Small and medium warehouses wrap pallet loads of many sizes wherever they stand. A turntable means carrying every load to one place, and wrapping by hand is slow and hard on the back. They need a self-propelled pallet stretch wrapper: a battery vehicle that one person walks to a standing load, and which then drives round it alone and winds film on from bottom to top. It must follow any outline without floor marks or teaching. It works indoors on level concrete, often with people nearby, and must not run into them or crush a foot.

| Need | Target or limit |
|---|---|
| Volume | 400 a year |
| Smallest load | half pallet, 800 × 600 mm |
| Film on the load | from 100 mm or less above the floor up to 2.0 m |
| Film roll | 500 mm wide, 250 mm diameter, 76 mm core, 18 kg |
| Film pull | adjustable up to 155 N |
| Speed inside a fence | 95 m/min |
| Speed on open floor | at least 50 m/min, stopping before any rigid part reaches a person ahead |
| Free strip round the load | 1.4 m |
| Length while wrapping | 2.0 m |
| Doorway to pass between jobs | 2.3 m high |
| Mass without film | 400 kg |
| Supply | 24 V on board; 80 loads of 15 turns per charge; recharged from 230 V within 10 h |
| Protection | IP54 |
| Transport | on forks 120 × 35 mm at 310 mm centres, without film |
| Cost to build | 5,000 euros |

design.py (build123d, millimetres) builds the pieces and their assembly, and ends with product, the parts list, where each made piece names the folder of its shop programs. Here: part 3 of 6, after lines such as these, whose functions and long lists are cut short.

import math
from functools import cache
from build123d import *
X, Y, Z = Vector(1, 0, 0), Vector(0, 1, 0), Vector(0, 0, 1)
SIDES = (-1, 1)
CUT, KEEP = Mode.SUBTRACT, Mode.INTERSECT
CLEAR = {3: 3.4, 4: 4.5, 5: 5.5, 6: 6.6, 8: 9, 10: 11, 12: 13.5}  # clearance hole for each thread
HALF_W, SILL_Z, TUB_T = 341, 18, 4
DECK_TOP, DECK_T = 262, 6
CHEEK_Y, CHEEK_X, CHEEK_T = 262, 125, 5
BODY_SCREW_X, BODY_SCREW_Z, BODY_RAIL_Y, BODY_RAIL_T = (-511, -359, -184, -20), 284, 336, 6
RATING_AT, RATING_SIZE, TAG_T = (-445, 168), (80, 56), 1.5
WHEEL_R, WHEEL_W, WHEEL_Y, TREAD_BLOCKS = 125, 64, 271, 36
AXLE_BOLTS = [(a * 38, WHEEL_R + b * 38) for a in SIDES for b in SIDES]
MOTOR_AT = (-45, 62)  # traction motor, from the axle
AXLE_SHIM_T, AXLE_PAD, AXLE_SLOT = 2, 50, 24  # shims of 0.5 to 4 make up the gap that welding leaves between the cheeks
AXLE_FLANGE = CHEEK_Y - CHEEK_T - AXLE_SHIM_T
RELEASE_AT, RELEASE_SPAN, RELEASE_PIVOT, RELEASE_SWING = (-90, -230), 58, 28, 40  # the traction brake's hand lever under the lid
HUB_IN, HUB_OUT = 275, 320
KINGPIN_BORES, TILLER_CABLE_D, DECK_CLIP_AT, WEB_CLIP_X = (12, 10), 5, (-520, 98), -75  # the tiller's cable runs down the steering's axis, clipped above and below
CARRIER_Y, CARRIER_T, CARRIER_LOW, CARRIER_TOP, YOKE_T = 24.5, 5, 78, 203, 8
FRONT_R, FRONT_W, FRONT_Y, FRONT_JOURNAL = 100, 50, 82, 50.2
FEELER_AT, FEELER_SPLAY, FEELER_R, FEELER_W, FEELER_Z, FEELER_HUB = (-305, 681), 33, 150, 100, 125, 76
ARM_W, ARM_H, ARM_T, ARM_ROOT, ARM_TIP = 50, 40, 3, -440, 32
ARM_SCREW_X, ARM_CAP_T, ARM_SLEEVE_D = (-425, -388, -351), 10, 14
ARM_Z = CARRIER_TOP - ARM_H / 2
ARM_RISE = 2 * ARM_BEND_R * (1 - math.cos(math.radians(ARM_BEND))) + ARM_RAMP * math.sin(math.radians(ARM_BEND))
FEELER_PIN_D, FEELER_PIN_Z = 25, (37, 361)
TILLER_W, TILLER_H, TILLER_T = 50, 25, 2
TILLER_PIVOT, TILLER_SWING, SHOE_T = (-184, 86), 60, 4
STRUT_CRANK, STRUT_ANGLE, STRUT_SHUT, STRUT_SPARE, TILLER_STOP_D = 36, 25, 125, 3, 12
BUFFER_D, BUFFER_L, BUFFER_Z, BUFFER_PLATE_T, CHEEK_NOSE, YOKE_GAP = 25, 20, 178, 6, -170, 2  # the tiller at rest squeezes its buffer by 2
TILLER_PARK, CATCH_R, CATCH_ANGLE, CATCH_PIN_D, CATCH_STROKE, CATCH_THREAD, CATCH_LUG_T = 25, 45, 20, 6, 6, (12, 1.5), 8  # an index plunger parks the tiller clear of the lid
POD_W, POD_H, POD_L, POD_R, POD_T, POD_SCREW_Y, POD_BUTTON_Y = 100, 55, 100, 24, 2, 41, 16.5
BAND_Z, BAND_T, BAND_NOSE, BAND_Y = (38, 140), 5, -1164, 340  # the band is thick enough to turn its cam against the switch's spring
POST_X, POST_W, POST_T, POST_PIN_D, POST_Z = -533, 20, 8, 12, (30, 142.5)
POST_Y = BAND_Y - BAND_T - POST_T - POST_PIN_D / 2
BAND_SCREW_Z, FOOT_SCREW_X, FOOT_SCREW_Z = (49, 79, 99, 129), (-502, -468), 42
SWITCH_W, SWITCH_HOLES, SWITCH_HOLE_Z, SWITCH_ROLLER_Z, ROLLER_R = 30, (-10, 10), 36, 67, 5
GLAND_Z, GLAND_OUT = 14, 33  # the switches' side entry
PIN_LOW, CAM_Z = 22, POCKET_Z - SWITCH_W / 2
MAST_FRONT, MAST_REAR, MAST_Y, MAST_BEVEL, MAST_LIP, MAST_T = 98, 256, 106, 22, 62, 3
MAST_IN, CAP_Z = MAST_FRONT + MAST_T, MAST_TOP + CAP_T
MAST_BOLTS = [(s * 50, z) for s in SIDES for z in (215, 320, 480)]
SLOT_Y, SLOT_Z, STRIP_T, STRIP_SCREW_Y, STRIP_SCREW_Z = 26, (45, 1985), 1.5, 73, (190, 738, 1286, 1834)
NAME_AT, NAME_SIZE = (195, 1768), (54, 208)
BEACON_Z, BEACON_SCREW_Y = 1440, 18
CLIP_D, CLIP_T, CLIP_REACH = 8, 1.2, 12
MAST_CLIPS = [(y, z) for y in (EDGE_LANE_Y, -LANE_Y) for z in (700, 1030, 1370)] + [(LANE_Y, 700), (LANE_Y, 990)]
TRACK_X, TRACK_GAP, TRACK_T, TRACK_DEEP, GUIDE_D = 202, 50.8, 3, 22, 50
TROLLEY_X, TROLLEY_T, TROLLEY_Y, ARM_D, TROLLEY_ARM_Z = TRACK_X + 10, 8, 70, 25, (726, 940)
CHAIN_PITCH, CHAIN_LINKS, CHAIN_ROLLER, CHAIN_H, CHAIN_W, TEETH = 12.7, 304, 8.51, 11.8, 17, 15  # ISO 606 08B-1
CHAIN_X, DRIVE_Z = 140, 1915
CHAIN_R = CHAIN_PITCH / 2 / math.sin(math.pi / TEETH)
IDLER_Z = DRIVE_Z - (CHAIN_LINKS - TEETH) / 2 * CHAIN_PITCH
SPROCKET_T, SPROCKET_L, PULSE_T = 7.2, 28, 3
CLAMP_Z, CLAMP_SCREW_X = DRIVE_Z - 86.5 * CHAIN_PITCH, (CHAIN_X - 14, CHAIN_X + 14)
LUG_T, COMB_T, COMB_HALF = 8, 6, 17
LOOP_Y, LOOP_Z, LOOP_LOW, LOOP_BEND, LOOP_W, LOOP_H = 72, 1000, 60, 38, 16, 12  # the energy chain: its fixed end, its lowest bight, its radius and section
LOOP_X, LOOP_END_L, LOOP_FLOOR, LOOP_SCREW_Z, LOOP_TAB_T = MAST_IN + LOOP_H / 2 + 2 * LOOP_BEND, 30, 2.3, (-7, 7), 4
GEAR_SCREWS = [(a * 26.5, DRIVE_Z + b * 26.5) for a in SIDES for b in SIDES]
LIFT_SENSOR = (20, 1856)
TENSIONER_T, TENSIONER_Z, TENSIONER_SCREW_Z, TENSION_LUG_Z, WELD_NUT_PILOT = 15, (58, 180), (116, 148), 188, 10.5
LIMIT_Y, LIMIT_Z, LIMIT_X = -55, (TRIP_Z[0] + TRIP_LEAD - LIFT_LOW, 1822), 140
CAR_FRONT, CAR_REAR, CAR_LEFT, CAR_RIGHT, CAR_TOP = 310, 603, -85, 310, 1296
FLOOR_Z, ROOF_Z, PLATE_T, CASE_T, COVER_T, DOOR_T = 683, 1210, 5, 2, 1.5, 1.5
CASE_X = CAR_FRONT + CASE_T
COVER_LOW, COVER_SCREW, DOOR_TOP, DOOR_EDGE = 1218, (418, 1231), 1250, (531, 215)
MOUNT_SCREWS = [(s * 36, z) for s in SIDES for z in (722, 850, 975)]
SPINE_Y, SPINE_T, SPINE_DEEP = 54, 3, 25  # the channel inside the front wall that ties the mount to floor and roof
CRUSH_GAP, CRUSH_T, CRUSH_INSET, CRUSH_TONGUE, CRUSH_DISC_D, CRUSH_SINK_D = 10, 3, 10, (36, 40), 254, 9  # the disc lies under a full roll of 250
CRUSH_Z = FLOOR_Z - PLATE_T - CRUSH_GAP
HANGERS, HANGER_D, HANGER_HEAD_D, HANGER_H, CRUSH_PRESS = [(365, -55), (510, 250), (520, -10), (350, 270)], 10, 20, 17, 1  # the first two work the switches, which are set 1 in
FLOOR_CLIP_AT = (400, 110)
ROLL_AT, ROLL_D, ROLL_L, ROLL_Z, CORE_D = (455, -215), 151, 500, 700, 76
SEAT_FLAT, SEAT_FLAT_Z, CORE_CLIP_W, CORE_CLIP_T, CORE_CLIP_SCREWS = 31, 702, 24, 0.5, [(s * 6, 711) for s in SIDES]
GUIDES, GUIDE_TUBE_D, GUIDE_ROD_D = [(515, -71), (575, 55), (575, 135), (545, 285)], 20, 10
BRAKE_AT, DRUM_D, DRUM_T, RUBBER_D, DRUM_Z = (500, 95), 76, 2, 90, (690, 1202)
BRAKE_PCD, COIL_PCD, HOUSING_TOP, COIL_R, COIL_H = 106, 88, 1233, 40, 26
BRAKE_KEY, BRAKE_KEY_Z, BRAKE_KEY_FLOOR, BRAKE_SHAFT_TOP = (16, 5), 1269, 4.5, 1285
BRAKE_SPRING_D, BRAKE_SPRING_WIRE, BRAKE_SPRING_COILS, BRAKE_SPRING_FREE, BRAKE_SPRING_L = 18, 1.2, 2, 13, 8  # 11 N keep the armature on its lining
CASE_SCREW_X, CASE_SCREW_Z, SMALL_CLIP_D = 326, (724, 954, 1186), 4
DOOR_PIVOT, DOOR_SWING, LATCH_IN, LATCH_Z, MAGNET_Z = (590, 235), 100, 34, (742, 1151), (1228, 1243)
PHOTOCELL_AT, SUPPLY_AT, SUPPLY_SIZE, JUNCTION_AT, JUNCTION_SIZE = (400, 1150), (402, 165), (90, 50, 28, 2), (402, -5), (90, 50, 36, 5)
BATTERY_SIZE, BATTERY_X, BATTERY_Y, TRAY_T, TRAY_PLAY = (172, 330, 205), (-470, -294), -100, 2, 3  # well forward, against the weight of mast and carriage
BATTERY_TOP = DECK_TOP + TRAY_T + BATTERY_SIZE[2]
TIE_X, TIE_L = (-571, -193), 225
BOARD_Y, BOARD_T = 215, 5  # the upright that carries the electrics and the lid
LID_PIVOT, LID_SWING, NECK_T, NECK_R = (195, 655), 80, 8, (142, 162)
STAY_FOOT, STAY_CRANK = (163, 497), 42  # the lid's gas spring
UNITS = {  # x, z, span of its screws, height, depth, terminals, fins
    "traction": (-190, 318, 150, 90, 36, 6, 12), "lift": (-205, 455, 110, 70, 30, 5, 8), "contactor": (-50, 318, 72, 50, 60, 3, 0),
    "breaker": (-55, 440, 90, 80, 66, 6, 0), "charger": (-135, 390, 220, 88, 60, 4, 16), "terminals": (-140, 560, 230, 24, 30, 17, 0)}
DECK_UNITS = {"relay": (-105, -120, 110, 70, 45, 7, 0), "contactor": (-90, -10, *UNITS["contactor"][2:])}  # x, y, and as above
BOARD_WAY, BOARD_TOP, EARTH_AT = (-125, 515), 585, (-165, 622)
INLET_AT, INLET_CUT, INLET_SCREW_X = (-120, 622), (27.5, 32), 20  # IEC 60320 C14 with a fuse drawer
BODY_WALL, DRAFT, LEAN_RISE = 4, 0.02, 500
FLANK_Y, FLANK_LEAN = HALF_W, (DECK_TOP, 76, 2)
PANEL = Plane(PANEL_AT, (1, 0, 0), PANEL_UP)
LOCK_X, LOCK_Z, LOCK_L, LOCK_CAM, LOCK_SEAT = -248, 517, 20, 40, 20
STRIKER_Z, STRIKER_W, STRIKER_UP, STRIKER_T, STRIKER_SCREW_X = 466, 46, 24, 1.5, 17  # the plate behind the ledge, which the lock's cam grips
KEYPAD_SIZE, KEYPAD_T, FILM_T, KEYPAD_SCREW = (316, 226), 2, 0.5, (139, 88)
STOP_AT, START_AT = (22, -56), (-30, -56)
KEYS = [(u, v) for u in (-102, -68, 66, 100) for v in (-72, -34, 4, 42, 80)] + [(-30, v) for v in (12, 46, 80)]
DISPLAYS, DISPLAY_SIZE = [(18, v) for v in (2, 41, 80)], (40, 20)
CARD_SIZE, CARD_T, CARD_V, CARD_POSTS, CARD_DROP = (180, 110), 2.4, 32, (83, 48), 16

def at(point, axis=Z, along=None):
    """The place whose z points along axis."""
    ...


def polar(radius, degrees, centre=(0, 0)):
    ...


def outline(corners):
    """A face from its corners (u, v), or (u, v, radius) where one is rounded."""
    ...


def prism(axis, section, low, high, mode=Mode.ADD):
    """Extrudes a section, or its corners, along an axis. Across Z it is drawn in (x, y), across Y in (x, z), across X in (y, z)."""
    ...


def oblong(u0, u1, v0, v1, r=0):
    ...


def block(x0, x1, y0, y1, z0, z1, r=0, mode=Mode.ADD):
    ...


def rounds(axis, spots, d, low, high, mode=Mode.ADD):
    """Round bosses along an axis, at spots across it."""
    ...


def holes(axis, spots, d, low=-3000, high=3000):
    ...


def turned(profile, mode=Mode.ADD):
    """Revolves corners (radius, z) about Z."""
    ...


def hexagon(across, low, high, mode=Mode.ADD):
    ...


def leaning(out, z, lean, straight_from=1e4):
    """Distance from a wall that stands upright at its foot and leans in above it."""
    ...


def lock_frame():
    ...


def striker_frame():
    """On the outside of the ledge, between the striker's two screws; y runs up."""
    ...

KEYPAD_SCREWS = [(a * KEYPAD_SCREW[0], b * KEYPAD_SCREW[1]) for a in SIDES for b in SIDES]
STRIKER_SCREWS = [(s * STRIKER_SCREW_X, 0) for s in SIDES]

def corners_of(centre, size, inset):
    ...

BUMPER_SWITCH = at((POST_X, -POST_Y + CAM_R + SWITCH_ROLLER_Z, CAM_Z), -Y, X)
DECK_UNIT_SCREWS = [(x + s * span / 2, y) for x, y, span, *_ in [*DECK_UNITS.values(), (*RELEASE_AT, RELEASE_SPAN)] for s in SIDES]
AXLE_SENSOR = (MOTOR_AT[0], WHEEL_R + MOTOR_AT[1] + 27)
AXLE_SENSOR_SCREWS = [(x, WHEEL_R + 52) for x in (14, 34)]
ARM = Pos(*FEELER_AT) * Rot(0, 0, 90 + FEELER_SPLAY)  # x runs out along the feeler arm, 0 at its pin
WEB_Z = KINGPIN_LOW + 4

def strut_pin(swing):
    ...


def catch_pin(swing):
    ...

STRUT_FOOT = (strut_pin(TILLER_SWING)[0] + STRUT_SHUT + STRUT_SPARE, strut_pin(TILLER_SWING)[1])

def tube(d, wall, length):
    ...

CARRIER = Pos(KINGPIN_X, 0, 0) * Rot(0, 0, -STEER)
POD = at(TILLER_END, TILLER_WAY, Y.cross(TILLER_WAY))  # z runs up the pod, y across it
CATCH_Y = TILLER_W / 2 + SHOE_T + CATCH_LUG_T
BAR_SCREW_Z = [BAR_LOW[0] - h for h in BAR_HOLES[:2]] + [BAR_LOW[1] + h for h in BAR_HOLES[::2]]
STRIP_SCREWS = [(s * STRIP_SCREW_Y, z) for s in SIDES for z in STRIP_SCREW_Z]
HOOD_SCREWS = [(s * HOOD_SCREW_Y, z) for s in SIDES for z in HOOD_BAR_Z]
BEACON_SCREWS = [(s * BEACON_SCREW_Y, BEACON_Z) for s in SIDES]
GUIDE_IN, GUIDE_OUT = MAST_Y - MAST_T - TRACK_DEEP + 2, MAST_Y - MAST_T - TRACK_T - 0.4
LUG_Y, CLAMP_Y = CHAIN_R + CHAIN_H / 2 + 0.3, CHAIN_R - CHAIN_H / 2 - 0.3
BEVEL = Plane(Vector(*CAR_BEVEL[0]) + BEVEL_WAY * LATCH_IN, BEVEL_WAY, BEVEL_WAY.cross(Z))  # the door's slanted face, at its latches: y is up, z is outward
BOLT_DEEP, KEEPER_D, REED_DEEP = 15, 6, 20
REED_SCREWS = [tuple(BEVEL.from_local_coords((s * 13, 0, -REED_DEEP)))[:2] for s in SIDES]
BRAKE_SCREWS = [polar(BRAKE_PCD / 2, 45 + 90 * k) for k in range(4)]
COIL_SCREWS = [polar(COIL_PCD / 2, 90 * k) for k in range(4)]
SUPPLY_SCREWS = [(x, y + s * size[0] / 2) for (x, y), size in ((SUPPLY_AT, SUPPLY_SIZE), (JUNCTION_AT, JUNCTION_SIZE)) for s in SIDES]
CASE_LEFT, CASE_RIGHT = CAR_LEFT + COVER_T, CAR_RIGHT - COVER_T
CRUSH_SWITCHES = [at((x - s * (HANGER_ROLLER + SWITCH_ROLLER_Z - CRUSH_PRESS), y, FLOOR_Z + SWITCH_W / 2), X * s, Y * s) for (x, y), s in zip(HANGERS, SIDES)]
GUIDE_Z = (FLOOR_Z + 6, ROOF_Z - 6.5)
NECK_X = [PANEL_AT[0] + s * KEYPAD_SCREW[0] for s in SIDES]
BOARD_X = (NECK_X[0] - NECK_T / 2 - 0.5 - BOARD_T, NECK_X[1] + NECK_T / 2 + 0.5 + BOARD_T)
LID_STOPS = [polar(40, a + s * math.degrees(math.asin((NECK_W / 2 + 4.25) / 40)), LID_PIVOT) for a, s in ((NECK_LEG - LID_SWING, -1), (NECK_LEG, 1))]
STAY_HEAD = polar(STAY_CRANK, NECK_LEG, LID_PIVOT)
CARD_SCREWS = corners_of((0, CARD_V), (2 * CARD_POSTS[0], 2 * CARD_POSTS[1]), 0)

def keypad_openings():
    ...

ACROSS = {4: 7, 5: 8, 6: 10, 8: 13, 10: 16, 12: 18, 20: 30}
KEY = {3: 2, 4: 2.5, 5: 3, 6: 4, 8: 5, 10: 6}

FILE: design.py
@cache
def make_button_screw(d, length):
    r, h = {3: 2.85, 4: 3.8, 5: 4.75, 6: 5.25, 8: 7}[d], 0.55 * d
    with BuildPart() as screw:
        turned([(0, -length), (d / 2, -length), (d / 2, 0), (r, 0), (r, 0.3 * h), (0.8 * r, 0.7 * h), (0.45 * r, h), (0, h)])
        hexagon(KEY[d], 0.4 * h, h, CUT)
    return screw.part


@cache
def make_cap_screw(d, length):
    r = {4: 3.5, 5: 4.25, 6: 5, 8: 6.5, 10: 8, 12: 9}[d]
    with BuildPart() as screw:
        turned([(0, -length), (d / 2, -length), (d / 2, 0), (r, 0), (r, d), (0, d)])
        hexagon({4: 3, 5: 4, 6: 5, 8: 6, 10: 8, 12: 10}[d], d / 2, d, CUT)
    return screw.part


@cache
def make_bolt(d, length):
    with BuildPart() as bolt:
        rounds(Z, [(0, 0)], d, -length, 0)
        hexagon(ACROSS[d], 0, {6: 4, 8: 5.3, 10: 6.4}[d])
    return bolt.part


@cache
def make_set_screw(d, length):
    with BuildPart() as screw:
        rounds(Z, [(0, 0)], d, -length, 0)
        hexagon(d / 2, -d / 2, 0, CUT)
    return screw.part


@cache
def make_nut(d, high, collar=0, across=None):
    across = across or ACROSS[d]
    with BuildPart() as nut:
        hexagon(across, 0, high)
        if collar:
            rounds(Z, [(0, 0)], 0.9 * across, high, high + collar)
        holes(Z, [(0, 0)], d)
    return nut.part


@cache
def make_ring(bore, d, high):
    return tube(d, (d - bore) / 2, high)


@cache
def make_bearing_ring(bore, d, wide, outer):
    split_at = bore + 0.32 * (d - bore)
    return make_ring(split_at + 0.5, d, wide) if outer else make_ring(bore, split_at, wide)


def key_section(length, wide=6):
    return oblong(-wide / 2, wide / 2, -length / 2, length / 2, wide / 2)


@cache
def make_rod(d, length):
    with BuildPart() as rod:
        rounds(Z, [(0, 0)], d, -length, 0)
    return rod.part


@cache
def make_key(length, wide=6):
    with BuildPart() as key:  # DIN 6885 A
        prism(Z, key_section(length, wide), 0, wide)
    return key.part


@cache
def make_collar():
    with BuildPart() as collar:  # DIN 705 A 25
        turned(oblong(FEELER_PIN_D / 2, 20, 0, 16))
        holes(X, [(0, 8)], 8, 0, 30)
    return collar.part


@cache
def make_grommet(hole, panel):
    """For a panel that lies from z = 0 down."""
    r, bore, lip = hole / 2, 0.4 * hole, 2.2
    with BuildPart() as grommet:
        turned([(bore, lip, 0.5), (r + 3, lip, 1), (r + 3, 0), (r, 0), (r, -panel), (1.08 * r, -panel), (r, -panel - lip), (bore, -panel - lip, 0.5)])
    return grommet.part


@cache
def make_cable_clip(d=CLIP_D):
    r = d / 2 + CLIP_T
    with BuildPart() as clip:
        rounds(Y, [(0, r)], 2 * r, -5, 5)
        prism(Z, [(0, -5), (17, -5, 4), (17, 5, 4), (0, 5)], 0, 2 * CLIP_T)
        holes(Y, [(0, r)], d)
        holes(Z, [(CLIP_REACH, 0)], 4.4)
    return clip.part


@cache
def make_clinch_nut():
    with BuildPart() as nut:
        turned([(2.5, -0.9), (3.2, -0.9), (3.2, 0), (4.35, 0), (4.35, 2), (2.5, 2)])
    return nut.part


@cache
def make_weld_nut():
    with BuildPart() as nut:  # DIN 929 M8; its pilot centres it in the sheet
        hexagon(14, 0, 6.5)
        rounds(Z, [(0, 0)], WELD_NUT_PILOT, -0.9, 0)
        holes(Z, [(0, 0)], 8)
    return nut.part


@cache
def make_countersunk_screw(d, length):
    with BuildPart() as screw:  # ISO 10642
        turned([(0, -length), (d / 2, -length), (d / 2, -0.62 * d), (1.12 * d, 0), (0, 0)])
        hexagon(KEY[d], -0.37 * d, 0, CUT)
    return screw.part


def make_knurled_nut():
    with BuildPart() as nut:
        turned([(5, 0), (10, 0), (10, 3), (14, 3, 1), (14, 12, 1), (5, 12)])
        holes(Z, [polar(14.5, 30 * k) for k in range(12)], 3, 3, 12)
    return nut.part


def make_eye_bolt():
    with BuildPart() as eye:  # DIN 580 M10
        turned([(0, -17), (5, -17), (5, 0), (12.5, 0), (12.5, 3), (8, 8), (0, 8)])
        with Locations(at((0, 0, 22.5), Y)):
            Torus(17.5, 5)
    return eye.part


# ---------------------------------------------------------------- bought units


def make_transaxle():
    """Gear case, axle tubes and flanges; the origin is on the axle."""
    flange = AXLE_FLANGE
    with BuildPart() as case:
        rounds(Y, [(0, 0)], 46, -CHEEK_Y - 6, CHEEK_Y + 6)
        rounds(Y, [(0, 0)], 150, -43, 43)
        rounds(Y, [MOTOR_AT], 110, -43, 43)
        for s in SIDES:
            prism(Y, oblong(-AXLE_PAD, AXLE_PAD, -AXLE_PAD, AXLE_PAD, 10), *sorted((s * (flange - 14), s * flange)))
        holes(Y, [(0, 0)], 136, -28, 28)
        holes(Y, [MOTOR_AT], 40, -28, 28)
        holes(Y, [(0, 0)], 25.05)
        holes(Y, [MOTOR_AT], 14.05)
        for s in SIDES:
            holes(Y, [(x, z - WHEEL_R) for x, z in AXLE_BOLTS], 10, *sorted((s * (flange - 14), s * flange)))
        holes(Y, [(x, z - WHEEL_R) for x, z in AXLE_SENSOR_SCREWS], 5, -43, -31)
    return case.part


def make_traction_motor():
    with BuildPart() as can:
        turned([(7.025, 43), (52, 43), (52, 55), (50, 55), (50, 190), (52, 190), (52, 200), (7.025, 200), (7.025, 185), (33, 185), (33, 60), (7.025, 60)])
    return can.part


def make_traction_brake():
    with BuildPart() as brake:
        turned([(7.1, 200), (43, 200), (43, 234), (41, 236), (7.1, 236), (7.1, 214), (34, 214), (34, 206), (7.1, 206)])
        block(40, 56, -6, 6, 214, 226, 2)  # the release yoke
    return brake.part


def make_release_base():
    half = RELEASE_SPAN / 2
    with BuildPart() as base:
        block(-half - 7, half + 7, -15, 15, 0, 3, 3)
        block(-18, 18, -10, 10, 3, RELEASE_PIVOT + 12, 2)
        block(-20, 20, -3.05, 3.05, RELEASE_PIVOT - 12, 60, mode=CUT)
        holes(Y, [(0, RELEASE_PIVOT)], 6.05)
        holes(Z, [(s * half, 0) for s in SIDES], CLEAR[5])
    return base.part


def make_release_lever():
    with BuildPart() as lever:
        rounds(Y, [(0, RELEASE_PIVOT)], 20, -3, 3)
        rounds(Y, [(0, RELEASE_PIVOT)], 6, -10, 10)
        block(-6, 6, -3, 3, RELEASE_PIVOT, 80)
        turned([(0, 75), (9, 75), (9, 140, 6), (0, 140)])
    return lever.part


def make_armature():
    with BuildPart() as rotor:
        turned([(0, -56), (7, -56), (7, -27.9), (10, -27.9), (10, 27.9), (7, 27.9), (7, 66), (32, 66), (32, 178), (7, 178), (7, 206.2), (33, 206.2), (33, 213.8), (7, 213.8), (7, 230), (0, 230)])
        rounds(Z, [(0, 0)], 10, -58.8, -56)
        for s in SIDES:
            block(*sorted((s * 4, s * 8)), -8, 8, -60, -56, mode=CUT)
        holes(Z, [(0, 0)], 5, -60, -44)
    return rotor.part


KEY_Y, WHEEL_KEY = (HUB_IN + HUB_OUT) / 2, 32


def make_half_shaft(crown):
    inner = [(0, -14), (12.5, -14), (12.5, -27.9), (65, -27.9), (65, 27.9), (12.5, 27.9)] if crown else [(0, 14.1), (12.45, 14.1), (12.45, 28), (12.5, 28)]
    with BuildPart() as shaft:
        turned([*inner, (12.5, HUB_IN), (10, HUB_IN), (10, HUB_OUT - 2), (6, HUB_OUT - 2), (6, HUB_OUT + 20), (0, HUB_OUT + 20)])
        prism(X, [(u, KEY_Y + v, r) for u, v, r in key_section(WHEEL_KEY)], 6.5, 11, CUT)
    return shaft.part


@cache
def make_rear_disc():
    low, high = WHEEL_Y, WHEEL_Y + WHEEL_W
    with BuildPart() as disc:
        turned([(10, HUB_IN), (22, HUB_IN), (24, 306, 4), (98, 306, 4), (101, low), (106, low), (106, high, 1), (101.5, high, 1), (99, 314, 4), (27, 316, 2), (25, HUB_OUT), (10, HUB_OUT)])
        block(0, 12.8, -3, 3, 0, 400, mode=CUT)
    return disc.part


@cache
def make_rear_tyre():
    low, high = WHEEL_Y + 1, WHEEL_Y + WHEEL_W - 1
    rows = [low + (high - low) * k / 3 for k in range(4)]
    with BuildPart() as tyre:
        turned([(106, low), (WHEEL_R - 6, low), (WHEEL_R, low + 5), (WHEEL_R, high - 5), (WHEEL_R - 6, high), (106, high)])
        for z in rows[1:3]:
            turned(oblong(WHEEL_R - 4, WHEEL_R + 1, z - 1.5, z + 1.5), CUT)
        for k in range(3):
            with BuildSketch() as grooves:
                with PolarLocations(WHEEL_R, TREAD_BLOCKS, (0.25 + 0.5 * (k % 2)) * 360 / TREAD_BLOCKS):
                    Rectangle(7, 4)
            prism(Z, grooves.sketch, rows[k], rows[k + 1], CUT)
    return tyre.part


@cache
def make_front_centre():
    with BuildPart() as centre:
        turned([(23.5, 0), (28, 0), (30, 21), (70, 21), (72, 0), (76, 0), (76, FRONT_W), (72, FRONT_W), (70, 29), (30, 29), (28, FRONT_W), (23.5, FRONT_W)])
        for k in range(6):
            prism(Z, [polar(r, 60 * k + a) for r, a in ((27, -10), (74, -9), (74, 9), (27, 10))], 3, FRONT_W - 3)
    return centre.part


@cache
def make_front_tyre():
    with BuildPart() as tyre:
        turned([(76, 0), (FRONT_R, 2, 7), (FRONT_R, FRONT_W - 2, 7), (76, FRONT_W)])
    return tyre.part

@cache
def make_front_races():
    with BuildPart() as races:  # outer rings and seals of its two 6204
        turned([(14.35, 0.5), (23.5, 0.5), (23.5, FRONT_W - 0.5), (14.35, FRONT_W - 0.5), (14.35, FRONT_W - 14), (12.5, FRONT_W - 14.1), (12.5, 14.1), (14.35, 14)])
    return races.part


@cache
def sleeve(bore, length):
    """The inner rings of a wheel's two bearings, with the spacer between them."""
    r = bore / 2
    with BuildPart() as rings:
        turned([(r, 0), (r + 4.3, 0), (r + 4.3, 13.9), (r + 2, 13.9), (r + 2, length - 13.9), (r + 4.3, length - 13.9), (r + 4.3, length), (r, length)])
    return rings.part


def make_feeler_rim():
    half = FEELER_HUB / 2
    with BuildPart() as rim:
        side = [(16.85, half - 0.5), (27, half - 0.5), (27, 4), (48, 4, 4), (52, 30, 3), (62, 36), (62, 33), (55, 28)]
        turned([*side, *((r, -z, *f) for r, z, *f in side[::-1]), (16.85, 14 - half), (15, 14.1 - half), (15, half - 14.1), (16.85, half - 14)])
        rounds(Z, [(38, 0)], 8, 4, 40)  # valve
    return rim.part


def make_feeler_tyre():
    half, blocks = FEELER_W / 2, 30
    with BuildPart() as tyre:
        turned([(55, 28), (62, 33), (64, half - 6), (100, half, 60), (FEELER_R - 3, half - 6, 30), (FEELER_R - 3, 6 - half, 30), (100, -half, 60), (64, 6 - half), (62, -33), (55, -28)])
        diamond = outline([(-13, 0), (0, -12.5), (13, 0), (0, 12.5)])
        treads = [Rot(0, 0, (k + row % 2 / 2) * 360 / blocks) * Pos(FEELER_R - 52, 0, 0) * Rot(0, -row * 17, 0) * Pos(43 + row * row * 0.6, 0, 0) * Plane.YZ.location for row in range(-2, 3) for k in range(blocks)]
        extrude([diamond.moved(place) for place in treads], amount=9)
    return tyre.part


@cache
def make_strut_tube(rod, d, eye):
    with BuildPart() as strut:
        rounds(Z, [(0, 0)], eye, -2.9, 2.9)
        block(0, 16, -4, 4, -2.9, 2.9)
        rounds(X, [(0, 0)], d, 16, STRUT_SHUT - 16)
        holes(X, [(0, 0)], rod + 0.05, 24, STRUT_SHUT)
        holes(Z, [(0, 0)], rod + 0.1)
    return strut.part


@cache
def make_strut_rod(rod, d, eye):
    with BuildPart() as plunger:
        rounds(Z, [(0, 0)], eye, -2.9, 2.9)
        block(-16, 0, -4, 4, -2.9, 2.9)
        rounds(X, [(0, 0)], rod - 0.02, -96, -16)
        holes(Z, [(0, 0)], rod + 0.1)
    return plunger.part


@cache
def make_limit_switch():
    half = SWITCH_W / 2
    with BuildPart() as case:  # EN 50047 fixing and head; the cable leaves by a gland in its side
        prism(Y, oblong(-half, half, 0, 46, 3), -half, half)
        block(-9, 9, -9, 9, 46, 56, 2)
        rounds(X, [(0, GLAND_Z)], 15, -GLAND_OUT, -half)
        holes(Y, [(u, SWITCH_HOLE_Z) for u in SWITCH_HOLES], 4.3)
        holes(Z, [(0, 0)], 8.1, 42, 60)
    return case.part


@cache
def make_switch_plunger():
    with BuildPart() as plunger:
        rounds(Z, [(0, 0)], 8, 47, SWITCH_ROLLER_Z - 3)
        rounds(Y, [(0, SWITCH_ROLLER_Z)], 2 * ROLLER_R, -2, 2)
    return plunger.part


def make_barrel_sensor(d, out, length):
    """Threaded sensor with its rear nut; z = 0 is the wall behind which it stands, the face is at z = out."""
    with BuildPart() as sensor:
        rounds(Z, [(0, 0)], d, out - length, out)
        hexagon(d + 5, -4, 0)
    return sensor.part


def make_gearmotor():
    """Worm reducer, size 040; the origin is the middle of its flange, the shaft points along +x."""
    with BuildPart() as case:
        rounds(X, [(0, 0)], 60, 0, 3)
        rounds(X, [(0, 0)], 96, -14, 0)
        prism(X, oblong(-64, 47, -47, 47, 14), -72, -14)
        for z in range(-30, 31, 12):
            block(-76, -72, -40, 30, z - 2, z + 2)
        rounds(Z, [(-42, -40)], 78, -62, -47)
        holes(X, [(0, 0)], 25.05, -60, 10)
        holes(X, [(0, 0)], 64, -52, -26)
        holes(X, [(y, z - DRIVE_Z) for y, z in GEAR_SCREWS], 6, -13, 0)
    return case.part


def make_lift_motor():
    with BuildPart() as can:
        turned([(0, -62), (40, -62), (40, -72), (38.5, -72), (38.5, -210), (40, -210), (40, -220), (0, -220)])
    return can.part


def make_lift_brake():
    with BuildPart() as brake:
        turned([(0, -220), (36, -220), (36, -262, 5), (0, -262)])
    return brake.part


@cache
def make_loop_end():
    """An end bracket of the energy chain, which runs along x; its floor lies on z = 0."""
    with BuildPart() as end:
        block(-LOOP_END_L / 2, LOOP_END_L / 2, -LOOP_W / 2, LOOP_W / 2, 0, LOOP_H)
        block(-LOOP_END_L, LOOP_END_L, -5, 5, LOOP_FLOOR, LOOP_H, mode=CUT)
        with Locations(*((u, 0, LOOP_FLOOR) for u in LOOP_SCREW_Z)):
            CounterSinkHole(CLEAR[3] / 2, 3.36, counter_sink_angle=90)
    return end.part


SPROCKET_LOW = CHAIN_X + SPROCKET_T / 2 - SPROCKET_L - MAST_FRONT
LIFT_KEY, LIFT_KEY_Z = 25, SPROCKET_LOW + 11


def make_lift_shaft():
    end = SPROCKET_LOW + SPROCKET_L - 0.5
    with BuildPart() as shaft:
        turned([(0, -59), (12.5, -59), (12.5, -51.9), (31, -51.9), (31, -26.1), (12.5, -26.1), (12.5, SPROCKET_LOW - PULSE_T), (10, SPROCKET_LOW - PULSE_T), (10, end), (4, end), (4, end - 20), (0, end - 20)])
        prism(X, [(u, LIFT_KEY_Z + v, r) for u, v, r in key_section(LIFT_KEY)], 6.5, 11, CUT)
    return shaft.part


def make_sprocket(hub):
    """08B-1, teeth centred on z = 0, a gap on +x. The keyed one has a hub; the idler has a ball bearing."""
    seat, half = CHAIN_ROLLER / 2 + 0.1, SPROCKET_T / 2
    with BuildPart() as wheel:
        turned([(0, -half), (27, -half), (33, 1.6 - half), (33, half - 1.6), (27, half), (0, half)])
        with BuildSketch() as gaps:
            with PolarLocations(CHAIN_R, TEETH):
                add(outline([(-seat, -seat + 1.2, 3), (5, -seat - 1.9), (5, seat + 1.9), (-seat, seat - 1.2, 3)]))
                Circle(seat)
        prism(Z, gaps.sketch, -half, half, CUT)
        if hub:
            rounds(Z, [(0, 0)], 45, half - SPROCKET_L, -half)
            holes(Z, [(0, 0)], 20)
            block(0, 12.8, -3, 3, -30, 30, mode=CUT)
        else:
            rounds(Z, [(0, 0)], 40, -6, 6)
            holes(Z, [(0, 0)], 20.05)
            holes(Z, [(0, 0)], 26.1, -3.05, 3.05)
    return wheel.part


def make_idler_ring():
    with BuildPart() as ring:
        turned([(6.1, -9), (10, -9), (10, -3), (13, -3), (13, 3), (10, 3), (10, 9), (6.1, 9)])
    return ring.part


def chain_link(outer):
    ends, inside = [(s * CHAIN_PITCH / 2, 0) for s in SIDES], 5.65
    with BuildPart() as link:
        plate = [(a * (CHAIN_PITCH / 2 + u), b * v) for a, b in ((1, 1), (-1, 1), (-1, -1), (1, -1)) for u, v in ((5.4, 2.6), (2.4, CHAIN_H / 2))[::a * b]]
        for s in SIDES:
            prism(Z, plate, *sorted((s * (inside + 0.05), s * 7.25) if outer else (s * 3.9, s * inside)))
        rounds(Z, ends, 4.45 if outer else CHAIN_ROLLER, *((-CHAIN_W / 2, CHAIN_W / 2) if outer else (-3.9, 3.9)))
        if not outer:
            holes(Z, ends, 4.53)
    return link.solid()


def make_chain():
    """The closed chain round sprockets at the origin and below it, in the XY plane."""
    run, pins = (CHAIN_LINKS - TEETH) / 2, []
    for k in range(CHAIN_LINKS):
        turn, along = divmod(k, CHAIN_LINKS / 2)
        spot = Vector(CHAIN_R, -along * CHAIN_PITCH) if along < run else Vector(*polar(CHAIN_R, (run - along) * 360 / TEETH, (0, -run * CHAIN_PITCH)))
        pins.append(Vector(0, -run * CHAIN_PITCH) - spot if turn else spot)
    links = [Plane((a + b) / 2, b - a, Z).location for a, b in zip(pins, pins[1:] + pins[:1])]
    kinds = chain_link(False), chain_link(True)
    return Part(Compound([kinds[k % 2].moved(place) for k, place in enumerate(links)]).wrapped)


def make_beacon():
    with BuildPart() as lamp:
        turned([(0, 0), (30, 0), (30, 12), (27, 12), (25, 36, 14), (0, 36)])
        holes(Z, [(s * BEACON_SCREW_Y, 0) for s in SIDES], 4, 0, 10)
    return lamp.part


def make_brake_coil():
    low = HOUSING_TOP
    with BuildPart() as coil:
        turned([(13, low), (COIL_R + 8, low), (COIL_R + 8, low + 3), (COIL_R, low + 3), (COIL_R, low + COIL_H), (13, low + COIL_H)])
        holes(Z, COIL_SCREWS, CLEAR[4])
    return coil.part


def make_brake_armature():
    """Slides on its key and lies lightly on the coil's lining, so it follows the wear and has no gap to set."""
    low, top = HOUSING_TOP + COIL_H + 0.02, BRAKE_SHAFT_TOP - BRAKE_SPRING_L
    with BuildPart() as disc:
        turned([(7.52, low), (COIL_R, low), (COIL_R, low + 7), (14, low + 7), (14, top), (7.52, top)])
        with BuildSketch() as fins:
            with PolarLocations(28, 12):
                Rectangle(22, 2)
        prism(Z, fins.sketch, low + 7, low + 17)
        block(0, 9.8, -2.52, 2.52, low, top, mode=CUT)
    return disc.part


@cache
def make_latch_case():
    """Flush latch that snaps into the door; its bolt points along +y."""
    with BuildPart() as case:
        block(-16, 16, -48, 48, 0, 3, 4)
        block(-12.9, 12.9, -43.9, 43.9, -22, 0, 1)
        for s in SIDES:
            prism(Y, [(s * 12.9, -DOOR_T), (s * 13.5, -DOOR_T), (s * 12.9, -DOOR_T - 5)], -12, 12)
        block(-10.1, 10.1, -30.1, 40.1, -19, 3, 3, CUT)
        block(-6.1, 6.1, 0, 60, -BOLT_DEEP - 4, 0.1 - BOLT_DEEP, mode=CUT)
    return case.part


@cache
def make_latch_bolt():
    with BuildPart() as bolt:
        block(-10, 10, -22, 40, -18.9, 2.5, 3)
        block(-8, 8, -12, 6, -4, 3, 2, CUT)
        prism(X, [(40, -BOLT_DEEP), (58.3, -BOLT_DEEP), (57.5, -BOLT_DEEP - 1), (52, -18.9), (40, -18.9)], -6, 6)
    return bolt.part


def make_door_magnet():
    with BuildPart() as magnet:
        block(-7, 7, MAGNET_Z[0] - 6, MAGNET_Z[1] + 6, -DOOR_T - 6.5, -DOOR_T, 2)
        holes(Z, [(0, z) for z in MAGNET_Z], 4, -DOOR_T - 10, 0)
    return magnet.part


def make_door_switch():
    low = ROOF_Z + PLATE_T
    with BuildPart() as reed:
        block(-18, 18, low, low + 4, -REED_DEEP - 7, 7 - REED_DEEP)
        block(-7, 7, low, low + 32, -REED_DEEP - 7, 7 - REED_DEEP)
        holes(Y, [(s * 13, -REED_DEEP) for s in SIDES], CLEAR[4])
    return reed.part


def make_film_core():
    return tube(92, 8, ROLL_L + 4)


def make_film():
    with BuildPart() as film:
        turned([(46, 0), (ROLL_D / 2, 0, 2), (ROLL_D / 2, ROLL_L, 2), (46, ROLL_L)])
    return film.part


def make_buffer_rubber():
    with BuildPart() as rubber:
        turned([(0, 2), (BUFFER_D / 2, 2), (BUFFER_D / 2, BUFFER_L, 2), (0, BUFFER_L)])
    return rubber.part


def make_buffer_stud():
    with BuildPart() as stud:
        turned([(0, -18), (3, -18), (3, 0), (BUFFER_D / 2, 0), (BUFFER_D / 2, 2), (0, 2)])
    return stud.part


CATCH_NOSE = CATCH_Y - CARRIER_Y - 0.5


def make_catch_body():
    with BuildPart() as body:
        rounds(Z, [(0, 0)], CATCH_THREAD[0], -CATCH_NOSE, 14)
        hexagon(14, 0, 6)
        holes(Z, [(0, 0)], CATCH_PIN_D + 0.05)
    return body.part


def make_catch_pin():
    r, knob = CATCH_PIN_D / 2, 14 + CATCH_STROKE
    with BuildPart() as pin:
        turned([(0, -CATCH_NOSE), (r - 0.5, -CATCH_NOSE), (r, 0.5 - CATCH_NOSE), (r, knob), (8, knob), (8, knob + 8), (12.5, knob + 12), (12.5, knob + 18, 3), (0, knob + 18)])
    return pin.part


POLE_Y, POLE_H, POLE_D, FUSE_H, LUG_REACH = 130, 15, 18, 20, 34


@cache
def make_battery():
    w, l, h = BATTERY_SIZE
    with BuildPart() as battery:
        block(-w / 2, w / 2, -l / 2, l / 2, 0, h, 6)
        rounds(Z, [(0, s * POLE_Y) for s in SIDES], POLE_D, h, h + POLE_H)
        holes(Z, [(0, s * POLE_Y) for s in SIDES], 8, h + 1, h + POLE_H)
        for s in SIDES:
            block(-45, 45, *sorted((s * 150, s * 170)), h - 18, h - 8, mode=CUT)
    return battery.part


def make_battery_fuse():
    """Stands on a pole, whose top is z = 0, and shrouds it."""
    r = POLE_D / 2
    with BuildPart() as fuse:
        turned([(4.2, 0), (r + 0.2, 0), (r + 0.2, 1 - POLE_H), (r + 3, 1 - POLE_H), (r + 3, 4), (r, 4), (r, FUSE_H), (4.2, FUSE_H)])
    return fuse.part


@cache
def make_pole_lug():
    with BuildPart() as lug:  # the cable leaves along x
        rounds(Z, [(0, 0)], 16, 0, 2)
        block(0, 16, -4, 4, 0, 2)
        rounds(X, [(0, 5)], 10, 14, LUG_REACH)
        holes(Z, [(0, 0)], 8.4)
    return lug.part


@cache
def make_pole_boot():
    r = POLE_D / 2
    with BuildPart() as boot:  # grips the pole, and covers its bolt and lug
        turned([(0, 14), (r + 3, 14, 3), (r + 3, 1 - POLE_H), (0, 1 - POLE_H)])
        block(0, LUG_REACH + 4, -8, 8, -3, 13)
        holes(Z, [(0, 0)], POLE_D - 0.6, -POLE_H, 11)
        block(0, LUG_REACH + 4, -5.5, 5.5, -3, 11, mode=CUT)
    return boot.part


def make_unit(span, high, deep, ways, fins=0, screw=5):
    """A potted unit on a base with two fixing ears; its terminals are on the +y side."""
    half = span / 2
    with BuildPart() as unit:
        block(-half - 6, half + 6, -high / 2, high / 2, 0, 3, 3)
        block(8 - half, half - 8, -high / 2, high / 2, 3, deep, 3)
        for k in range(fins):
            u = (k + 0.5) * (span - 24) / fins + 12 - half
            block(u - 1.5, u + 1.5, 4 - high / 2, high / 2 - 4, deep, deep + 10)
        rounds(Y, [((k + 0.5) * (span - 20) / ways + 10 - half, deep / 2) for k in range(ways)], 10, high / 2, high / 2 + 8)
        holes(Z, [(s * half, 0) for s in SIDES], CLEAR[screw])
    return unit.part


def make_mains_inlet():
    """The flange's back lies on z = 0, the cord plugs in from +z."""
    (w, h), pins = INLET_CUT, ((-7, 3), (7, 3), (0, 7))
    with BuildPart() as inlet:
        prism(Z, [(a * u, b * v, r) for a, b in ((1, 1), (-1, 1), (-1, -1), (1, -1)) for u, v, r in ((25, 3, 2), (15.5, 18, 2))[::a * b]], 0, 3)
        block(0.2 - w / 2, w / 2 - 0.2, 0.2 - h / 2, h / 2 - 0.2, -24, 0, 2.3)
        prism(Z, [(-12.3, -3.3), (12.3, -3.3), (12.3, 8.3), (7.3, 13.3), (-7.3, 13.3), (-12.3, 8.3)], -13.5, 3, CUT)
        block(-3.5, 3.5, -8.2, -6.2, 1.5, 3, mode=CUT)  # the fuse drawer's notch
        for u, v in pins:
            block(u - 1, u + 1, v - 2, v + 2, -13.5, 1.5)
            block(u - 0.4, u + 0.4, v - 2.4, v + 2.4, -32, -24)
        with Locations(*((s * INLET_SCREW_X, 0, 3) for s in SIDES)):
            CounterSinkHole(CLEAR[3] / 2, 3.36, counter_sink_angle=90)
    return inlet.part


def make_earth_tag():
    with BuildPart() as tag:  # crimped ring terminal, M5
        rounds(Z, [(0, 0)], 10, 0, 0.8)
        block(-2, 2, 0, 9, 0, 0.8)
        rounds(Y, [(0, 2.2)], 4.4, 8, 17)
        holes(Z, [(0, 0)], 5.3)
    return tag.part


def make_membrane():
    w, h = KEYPAD_SIZE
    with BuildPart() as skin:
        block(2 - w / 2, w / 2 - 2, 2 - h / 2, h / 2 - 2, KEYPAD_T, KEYPAD_T + FILM_T, 2)
        with BuildSketch(Plane.XY.offset(KEYPAD_T + FILM_T)):
            with Locations(*KEYS):
                RectangleRounded(26, 28, 3)
        extrude(amount=0.8)
        keypad_openings()
    return skin.part


@cache
def make_display():
    w, h = DISPLAY_SIZE
    with BuildPart() as display:
        block(0.1 - w / 2, w / 2 - 0.1, 0.1 - h / 2, h / 2 - 0.1, 0, KEYPAD_T + FILM_T, 1)
        block(-w / 2 - 4, w / 2 + 4, -h / 2 - 3, h / 2 + 3, -7, 0)
    return display.part


@cache
def make_button_barrel():
    with BuildPart() as barrel:  # 22 mm panel operator
        turned([(0, -14), (11, -14), (11, 0), (14.75, 0), (14.75, 10), (13.75, 11), (11.3, 11), (11.3, 2), (0, 2)])
    return barrel.part


@cache
def make_button_cap():
    with BuildPart() as cap:
        turned([(0, 2), (4, 2), (4, 6), (11.25, 6), (11.25, 11), (0, 11.8)])
    return cap.part


def make_mushroom():
    with BuildPart() as head:
        turned([(0, 2), (11.25, 2), (11.25, 11.5), (14, 11.5), (14, 22), (20, 29), (20, 36, 2), (0, 39)])
    return head.part


@cache
def make_contact_block():
    with BuildPart() as contacts:
        block(-15, 15, -19, 19, -22, -14, 2)
        block(-10, 10, -19, 19, -48, -22, 1)
    return contacts.part


def make_lock_barrel():
    with BuildPart() as barrel:
        turned([(6.55, -LOCK_L), (9.5, -LOCK_L), (9.5, 0), (11.5, 0), (11.5, 1.5), (10.5, 2.5), (6.55, 2.5)])
    return barrel.part


def make_lock_plug():
    with BuildPart() as plug:
        rounds(Z, [(0, 0)], 13, -LOCK_L - 0.2, 2.5)
        block(-8, LOCK_CAM, -8, 8, -LOCK_L - 2.2, -LOCK_L - 0.2, 5)
        block(-1.1, 1.1, -4, 4, -10, 3, mode=CUT)
    return plug.part


# ---------------------------------------------------------------- places

HERE = Location()
AXLE = Pos(0, 0, WHEEL_R)
REAR = [at((0, 0, WHEEL_R), Y * s, X) for s in SIDES]
MOTOR = at((MOTOR_AT[0], 0, WHEEL_R + MOTOR_AT[1]), Y, X)
RELEASE = Pos(*RELEASE_AT, DECK_TOP)
FRONT = [CARRIER * at((0, s * FRONT_Y, FRONT_R), Y * s, X) for s in SIDES]
FEELER_ARM = CARRIER * ARM
FEELER = FEELER_ARM * Pos(0, 0, FEELER_Z)
COLLARS = [FEELER * Pos(0, 0, z) for z in (-FEELER_HUB / 2 - 16, FEELER_HUB / 2)]
ARM_END = FEELER_ARM * at((ARM_TIP, 0, ARM_Z + ARM_RISE), X, Z)
STRUT_WAY = Vector(strut_pin(0)[0] - STRUT_FOOT[0], 0, strut_pin(0)[1] - STRUT_FOOT[1])
STRUT = [CARRIER * at((x, 0, z), Y, STRUT_WAY) for x, z in (STRUT_FOOT, strut_pin(0))]
STAY_X = NECK_X[1] - NECK_T / 2 - 12  # under the heads of its two bolts
STAY_WAY = Vector(0, *STAY_HEAD) - Vector(0, *STAY_FOOT)
STAY_BOLT_AT = [at((STAY_X, *spot), -X, -STAY_WAY) for spot in (STAY_FOOT, STAY_HEAD)]
STAY = [place * Pos(0, 0, -3.4) for place in STAY_BOLT_AT]
STRUT_GRIP = (CARRIER_Y, TILLER_W / 2 + SHOE_T)
PIVOT = CARRIER * at((TILLER_PIVOT[0], 0, TILLER_PIVOT[1]), Y, X)
BUFFER = CARRIER * at((CHEEK_NOSE - BUFFER_PLATE_T, 0, BUFFER_Z), -X)
CATCH = CARRIER * at((catch_pin(0)[0], CATCH_Y, catch_pin(0)[1]), Y)
HANDLE = CARRIER * POD
TRAVEL_BUTTONS = [HANDLE * Pos(0, s * POD_BUTTON_Y, POD_L + 2) * Rot(0, 0, 90) for s in SIDES]
POSTS = [Pos(POST_X, -POST_Y, 0) * Rot(0, 0, 180), Pos(POST_X, POST_Y, 0)]
CAM = Pos(POST_X, -POST_Y, CAM_Z)
LIFT_SHAFT = at((MAST_FRONT, 0, DRIVE_Z), X, Y)
LIFT_MOTOR = Pos(MAST_FRONT - 42, -40, DRIVE_Z)
CHAIN = at((CHAIN_X, 0, DRIVE_Z), X, Y)
IDLER = at((CHAIN_X, 0, IDLER_Z), X, Y) * Rot(0, 0, 180 / TEETH)
LIMITS = [at((LIMIT_X - SWITCH_HOLE_Z, LIMIT_Y, z), X, Z * s) for z, s in zip(LIMIT_Z, SIDES)]
SWITCHES = [BUMPER_SWITCH, *LIMITS]
CRUSH_PLUNGERS = [place * Pos(0, 0, -CRUSH_PRESS) * Rot(0, 0, 90) for place in CRUSH_SWITCHES]  # their heads are turned, so that the rollers' axes lie level
GUIDE_WHEELS = [at((TRACK_X, s * GUIDE_IN, z), Y * s, X) for z in TROLLEY_ARM_Z for s in SIDES]
SENSORS = [at((AXLE_SENSOR[0], -72, AXLE_SENSOR[1]), Y, X), at((MAST_FRONT, *LIFT_SENSOR), X, Y)]
PHOTOCELL = at((PHOTOCELL_AT[0], CASE_RIGHT - CASE_T, PHOTOCELL_AT[1]), Y, X)
ROLL, DRUM = Pos(*ROLL_AT), Pos(*BRAKE_AT)
SUPPLY, JUNCTION = (Pos(*spot, ROOF_Z + PLATE_T) * Rot(0, 0, 90) for spot in (SUPPLY_AT, JUNCTION_AT))
CORE_CLIP_SCREW_AT = [ROLL * at((SEAT_FLAT + CORE_CLIP_T, y, z), X) for y, z in CORE_CLIP_SCREWS]
LATCHES = [BEVEL.location * Pos(0, LATCH_Z[0]) * Rot(0, 0, 180), BEVEL.location * Pos(0, LATCH_Z[1])]
RATING = at((RATING_AT[0], -HALF_W, RATING_AT[1]), -Y, X)
NAME = at((NAME_AT[0], -MAST_Y, NAME_AT[1]), -Y, X)
ON_UPRIGHT = {name: at((x, BOARD_Y + BOARD_T, z), Y, -X) if name == "charger" else at((x, BOARD_Y, z), -Y, X) for name, (x, z, *_) in UNITS.items()}
ON_DECK = {name: Pos(x, y, DECK_TOP) for name, (x, y, *_) in DECK_UNITS.items()}
POLES = [Pos(x, BATTERY_Y + s * POLE_Y, BATTERY_TOP + POLE_H) for x in BATTERY_X for s in SIDES]
POLE_LUGS = [pole * Pos(0, 0, rise) * Rot(0, 0, a) for pole, rise, a in zip(POLES, (0, 0, FUSE_H, 0), (0, 90, 180, 0))]
LOOP_ENDS = [at((MAST_IN, LOOP_Y, LOOP_Z), X, Z), at((LOOP_X + LOOP_H / 2, LOOP_Y, CLAMP_Z), -X, Z)]
INLET = at((INLET_AT[0], BOARD_Y, INLET_AT[1]), -Y, X)
EARTH = at((EARTH_AT[0], BOARD_Y + BOARD_T, EARTH_AT[1]), Y, X)
KEYPAD = PANEL.location
PANEL_BUTTONS = [KEYPAD * Pos(u, v, KEYPAD_T + FILM_T) for u, v in (START_AT, STOP_AT)]
BUTTONS = TRAVEL_BUTTONS + PANEL_BUTTONS
CARD = KEYPAD * Pos(0, CARD_V, KEYPAD_T - CARD_DROP) * Rot(0, 180, 0)
LOCK = lock_frame().location
STRIKER = striker_frame().location * Pos(0, 0, -BODY_WALL - STRIKER_T - 0.1)
FLIP = Rot(180, 0, 0)


def raised(places, height):
    return [place * Pos(0, 0, height) for place in places]


def flank_at(z):
    return FLANK_Y - leaning(DRAFT * (z - DECK_TOP), z, FLANK_LEAN)


AXLE_BOLT_AT = [at((x, s * CHEEK_Y, z), Y * s, X) for s in SIDES for x, z in AXLE_BOLTS]
BRACKET_SCREW_AT = [at((x, -45, z), -Y) for x, z in AXLE_SENSOR_SCREWS]
PULSE_SCREW_AT = [MOTOR * Pos(0, 0, -56 - PULSE_T) * FLIP]
ARM_BOLT_AT = [FEELER_ARM * Pos(x, 0, CARRIER_TOP - ARM_H) * FLIP for x in ARM_SCREW_X]
COLLAR_SCREW_AT = [place * at((FEELER_PIN_D / 2 + 8, 0, 8), X) for place in COLLARS]
POD_SCREW_AT = [HANDLE * Pos(0, s * POD_SCREW_Y, POD_L + 2) for s in SIDES]
BAND_SCREW_AT = [at((POST_X, s * (BAND_Y + 3), z), Y * s) for s in SIDES for z in BAND_SCREW_Z]
FOOT_SCREW_AT = [at((x, s * HALF_W, FOOT_SCREW_Z), Y * s) for s in SIDES for x in FOOT_SCREW_X]
FOOT_NUT_AT = [place * Pos(0, 0, -TUB_T - 3) * FLIP for place in FOOT_SCREW_AT]
BUMPER_SWITCH_SCREW_AT = [BUMPER_SWITCH * at((u, -SWITCH_W / 2, SWITCH_HOLE_Z), -Y) for u in SWITCH_HOLES]
LIMIT_SCREW_AT = [at((LIMIT_X, LIMIT_Y + SWITCH_W / 2, z + u), Y) for z in LIMIT_Z for u in SWITCH_HOLES]
BAR_SCREW_AT = [at((LIMIT_X, -MAST_Y, z), -Y) for z in BAR_SCREW_Z]
TAG_SCREW_AT = [place * Pos(u, v, TAG_T) for place, size in ((RATING, RATING_SIZE), (NAME, NAME_SIZE)) for u, v in corners_of((0, 0), size, 5)]
MAST_BOLT_AT = [at((MAST_IN, y, z), X) for y, z in MAST_BOLTS]
GEAR_SCREW_AT = [at((MAST_IN, y, z), X) for y, z in GEAR_SCREWS]
HOOD_SCREW_AT = [at((MAST_IN, y, z), X) for y, z in HOOD_SCREWS]
BEACON_SCREW_AT = [at((MAST_IN, y, z), X) for y, z in BEACON_SCREWS]
STRIP_SCREW_AT = [at((MAST_REAR + STRIP_T, y, z), X) for y, z in STRIP_SCREWS]
TENSIONER_SCREW_AT = [at((MAST_IN + TENSIONER_T, 0, z), X) for z in TENSIONER_SCREW_Z]
CLAMP_SCREW_AT = [at((x, LUG_Y + LUG_T, CLAMP_Z), Y) for x in CLAMP_SCREW_X]
CLIP_AT = [at((MAST_IN, y, z), X, Y * -math.copysign(1, y)) for y, z in MAST_CLIPS]
CLIP_SCREW_AT = [place * Pos(CLIP_REACH, 0, 2 * CLIP_T) for place in CLIP_AT]
LOOP_SCREW_AT = [place * Pos(u, 0, LOOP_FLOOR) for place in LOOP_ENDS for u in LOOP_SCREW_Z]
CASE_SCREW_AT = [at((CASE_SCREW_X, CASE_LEFT, z), -Y) for z in CASE_SCREW_Z]
CASE_CLIP_AT = [at((CASE_SCREW_X + CLIP_REACH, CASE_LEFT + CASE_T, z), Y, -X) for z in CASE_SCREW_Z]
CASE_NUT_AT = [place * Pos(CLIP_REACH, 0, 2 * CLIP_T) for place in CASE_CLIP_AT]
INLET_SCREW_AT = [INLET * Pos(s * INLET_SCREW_X, 0, 3) for s in SIDES]
MOUNT_SCREW_AT = [at((CASE_X + CASE_T + SPINE_T, y, z), X) for y, z in MOUNT_SCREWS]
HANGER_SCREW_AT = [at((x, y, CRUSH_Z - CRUSH_T), -Z) for x, y in HANGERS]

TILLER_CLIP_AT = [at((*DECK_CLIP_AT, DECK_TOP), Z, Y), CARRIER * at((WEB_CLIP_X, 0, WEB_Z), -Z, Y)]
TILLER_CLIP_SCREW_AT = [place * Pos(CLIP_REACH, 0, 2 * CLIP_T) for place in TILLER_CLIP_AT]
FLOOR_CLIP = at((*FLOOR_CLIP_AT, FLOOR_Z), Z, -X)
GUIDE_SCREW_AT = [place for x, y in GUIDES for place in (Pos(x, y, FLOOR_Z - PLATE_T) * FLIP, Pos(x, y, ROOF_Z + PLATE_T))]
GUIDE_END_AT = [place for x, y in GUIDES for place in (Pos(x, y, GUIDE_Z[0]), Pos(x, y, GUIDE_Z[1]) * FLIP)]
HOUSING_SCREW_AT = [DRUM * Pos(u, v, HOUSING_TOP) for u, v in BRAKE_SCREWS]
COIL_SCREW_AT = [DRUM * Pos(u, v, HOUSING_TOP + 3) for u, v in COIL_SCREWS]
ROOF_SCREW_AT = [Pos(x, y, ROOF_Z + PLATE_T + h) for spots, h in ((REED_SCREWS, 4), (SUPPLY_SCREWS, 3)) for x, y in spots]
MAGNET_SCREW_AT = [BEVEL.location * Pos(0, z) for z in MAGNET_Z]
COVER_SCREW_AT = [at((COVER_SCREW[0], y, COVER_SCREW[1]), Y * s) for y, s in ((CAR_LEFT, -1), (CAR_RIGHT, 1))]
CLINCH_AT = [place * Pos(0, 0, -COVER_T - CASE_T) * FLIP for place in COVER_SCREW_AT]
UNIT_SCREW_AT = [ON_UPRIGHT[name] * Pos(s * UNITS[name][2] / 2, 0, 3) for name in UNITS for s in SIDES] + [Pos(x, y, DECK_TOP + 3) for x, y in DECK_UNIT_SCREWS]
BODY_SCREW_AT = [at((x, s * flank_at(BODY_SCREW_Z - 6), BODY_SCREW_Z), Y * s) for s in SIDES for x in BODY_SCREW_X]
STRIKER_SCREW_AT = [striker_frame().location * Pos(u, v) for u, v in STRIKER_SCREWS]
STRIKER_NUT_AT = [STRIKER * Pos(u, v) * FLIP for u, v in STRIKER_SCREWS]
LID_STOP_AT = [at((x - s * BOARD_T, y, z), X * -s) for x, s in zip(BOARD_X, SIDES) for y, z in LID_STOPS]
LID_BOLT_AT = [at((x - s * NECK_T / 2, *LID_PIVOT), X * -s) for x, s in zip(NECK_X, SIDES)]
LID_NUT_AT = [at((x, *LID_PIVOT), X * s) for x, s in zip(BOARD_X, SIDES)]
KEYPAD_SCREW_AT = [KEYPAD * Pos(u, v, KEYPAD_T + FILM_T) for u, v in KEYPAD_SCREWS]
CARD_SCREW_AT = [KEYPAD * Pos(u, v, KEYPAD_T - CARD_DROP - CARD_T) * FLIP for u, v in CARD_SCREWS]
WELD_NUT_AT = [at((MAST_FRONT, 0, z), -X) for z in TENSIONER_SCREW_Z]
TIE_AT = [Pos(x, BATTERY_Y, BATTERY_TOP + 2) for x in TIE_X]


def copies(name, *numbers):
    """copies("Pin", 3) is Pin-1 to Pin-3; copies("Pin", 2, 5) is Pin-2 to Pin-5."""
    first, last = (1, *numbers)[-2:]
    return [f"{name}-{k}" for k in range(first, last + 1)]


def way_of(place, axis=Z):
    return [round(v, 5) for v in (place * Pos(axis)).position - place.position]


def spot_of(place, point=(0, 0, 0)):
    return [round(v, 3) for v in (place * Pos(point)).position]


def put(names, way=None, travel=0):
    step = {"put": [names] if isinstance(names, str) else names}
    return step if way is None else {**step, "from": list(way), "travel": travel}


def driven(name, places, travel, first=1):
    """One step for each fastener, along its own axis."""
    return [put(f"{name}-{first + k}", way_of(place), travel) for k, place in enumerate(places)]


def built(name, steps, way=None, travel=0):
    """A group that is built on the bench and then put in."""
    return [{"group": name, "steps": steps}, put("@" + name, way, travel)]


def hinge(name, on, moves, place, **more):
    return {"name": name, "type": "hinge", "on": on, "moves": moves, "at": spot_of(place), "axis": way_of(place), **more}


def tapped(d, pitch, start, end, male=False):
    return {"male": male, "d": d, "pitch": pitch, "from": list(start), "to": list(end)}


def cable(d, body, corners, colour="black", bend=None):
    """A cable that runs straight from corner to corner and round each. A corner is a point, or (body, point) where it lies on another body."""
    bodies, spots = zip(*((c[0], Vector(c[1])) if isinstance(tuple(c)[0], str) else (body, Vector(c)) for c in corners))
    ways = [(b - a).normalized() for a, b in zip(spots, spots[1:])]
    through = [(bodies[0], spots[0], ways[0])]
    for on, p, a, b in zip(bodies[1:], spots[1:], ways, ways[1:]):
        back = max((bend or 3.2 * d) * math.tan(math.radians(a.get_angle(b)) / 2), 2)
        through += [(on, p - a * back, a), (on, p + b * back, b)]
    through.append((bodies[-1], spots[-1], ways[-1]))
    return {"d": d, "finish": f"{colour} rubber", "through": [[on, [round(v, 2) for v in p], [round(v, 4) for v in way]] for on, p, way in through]}
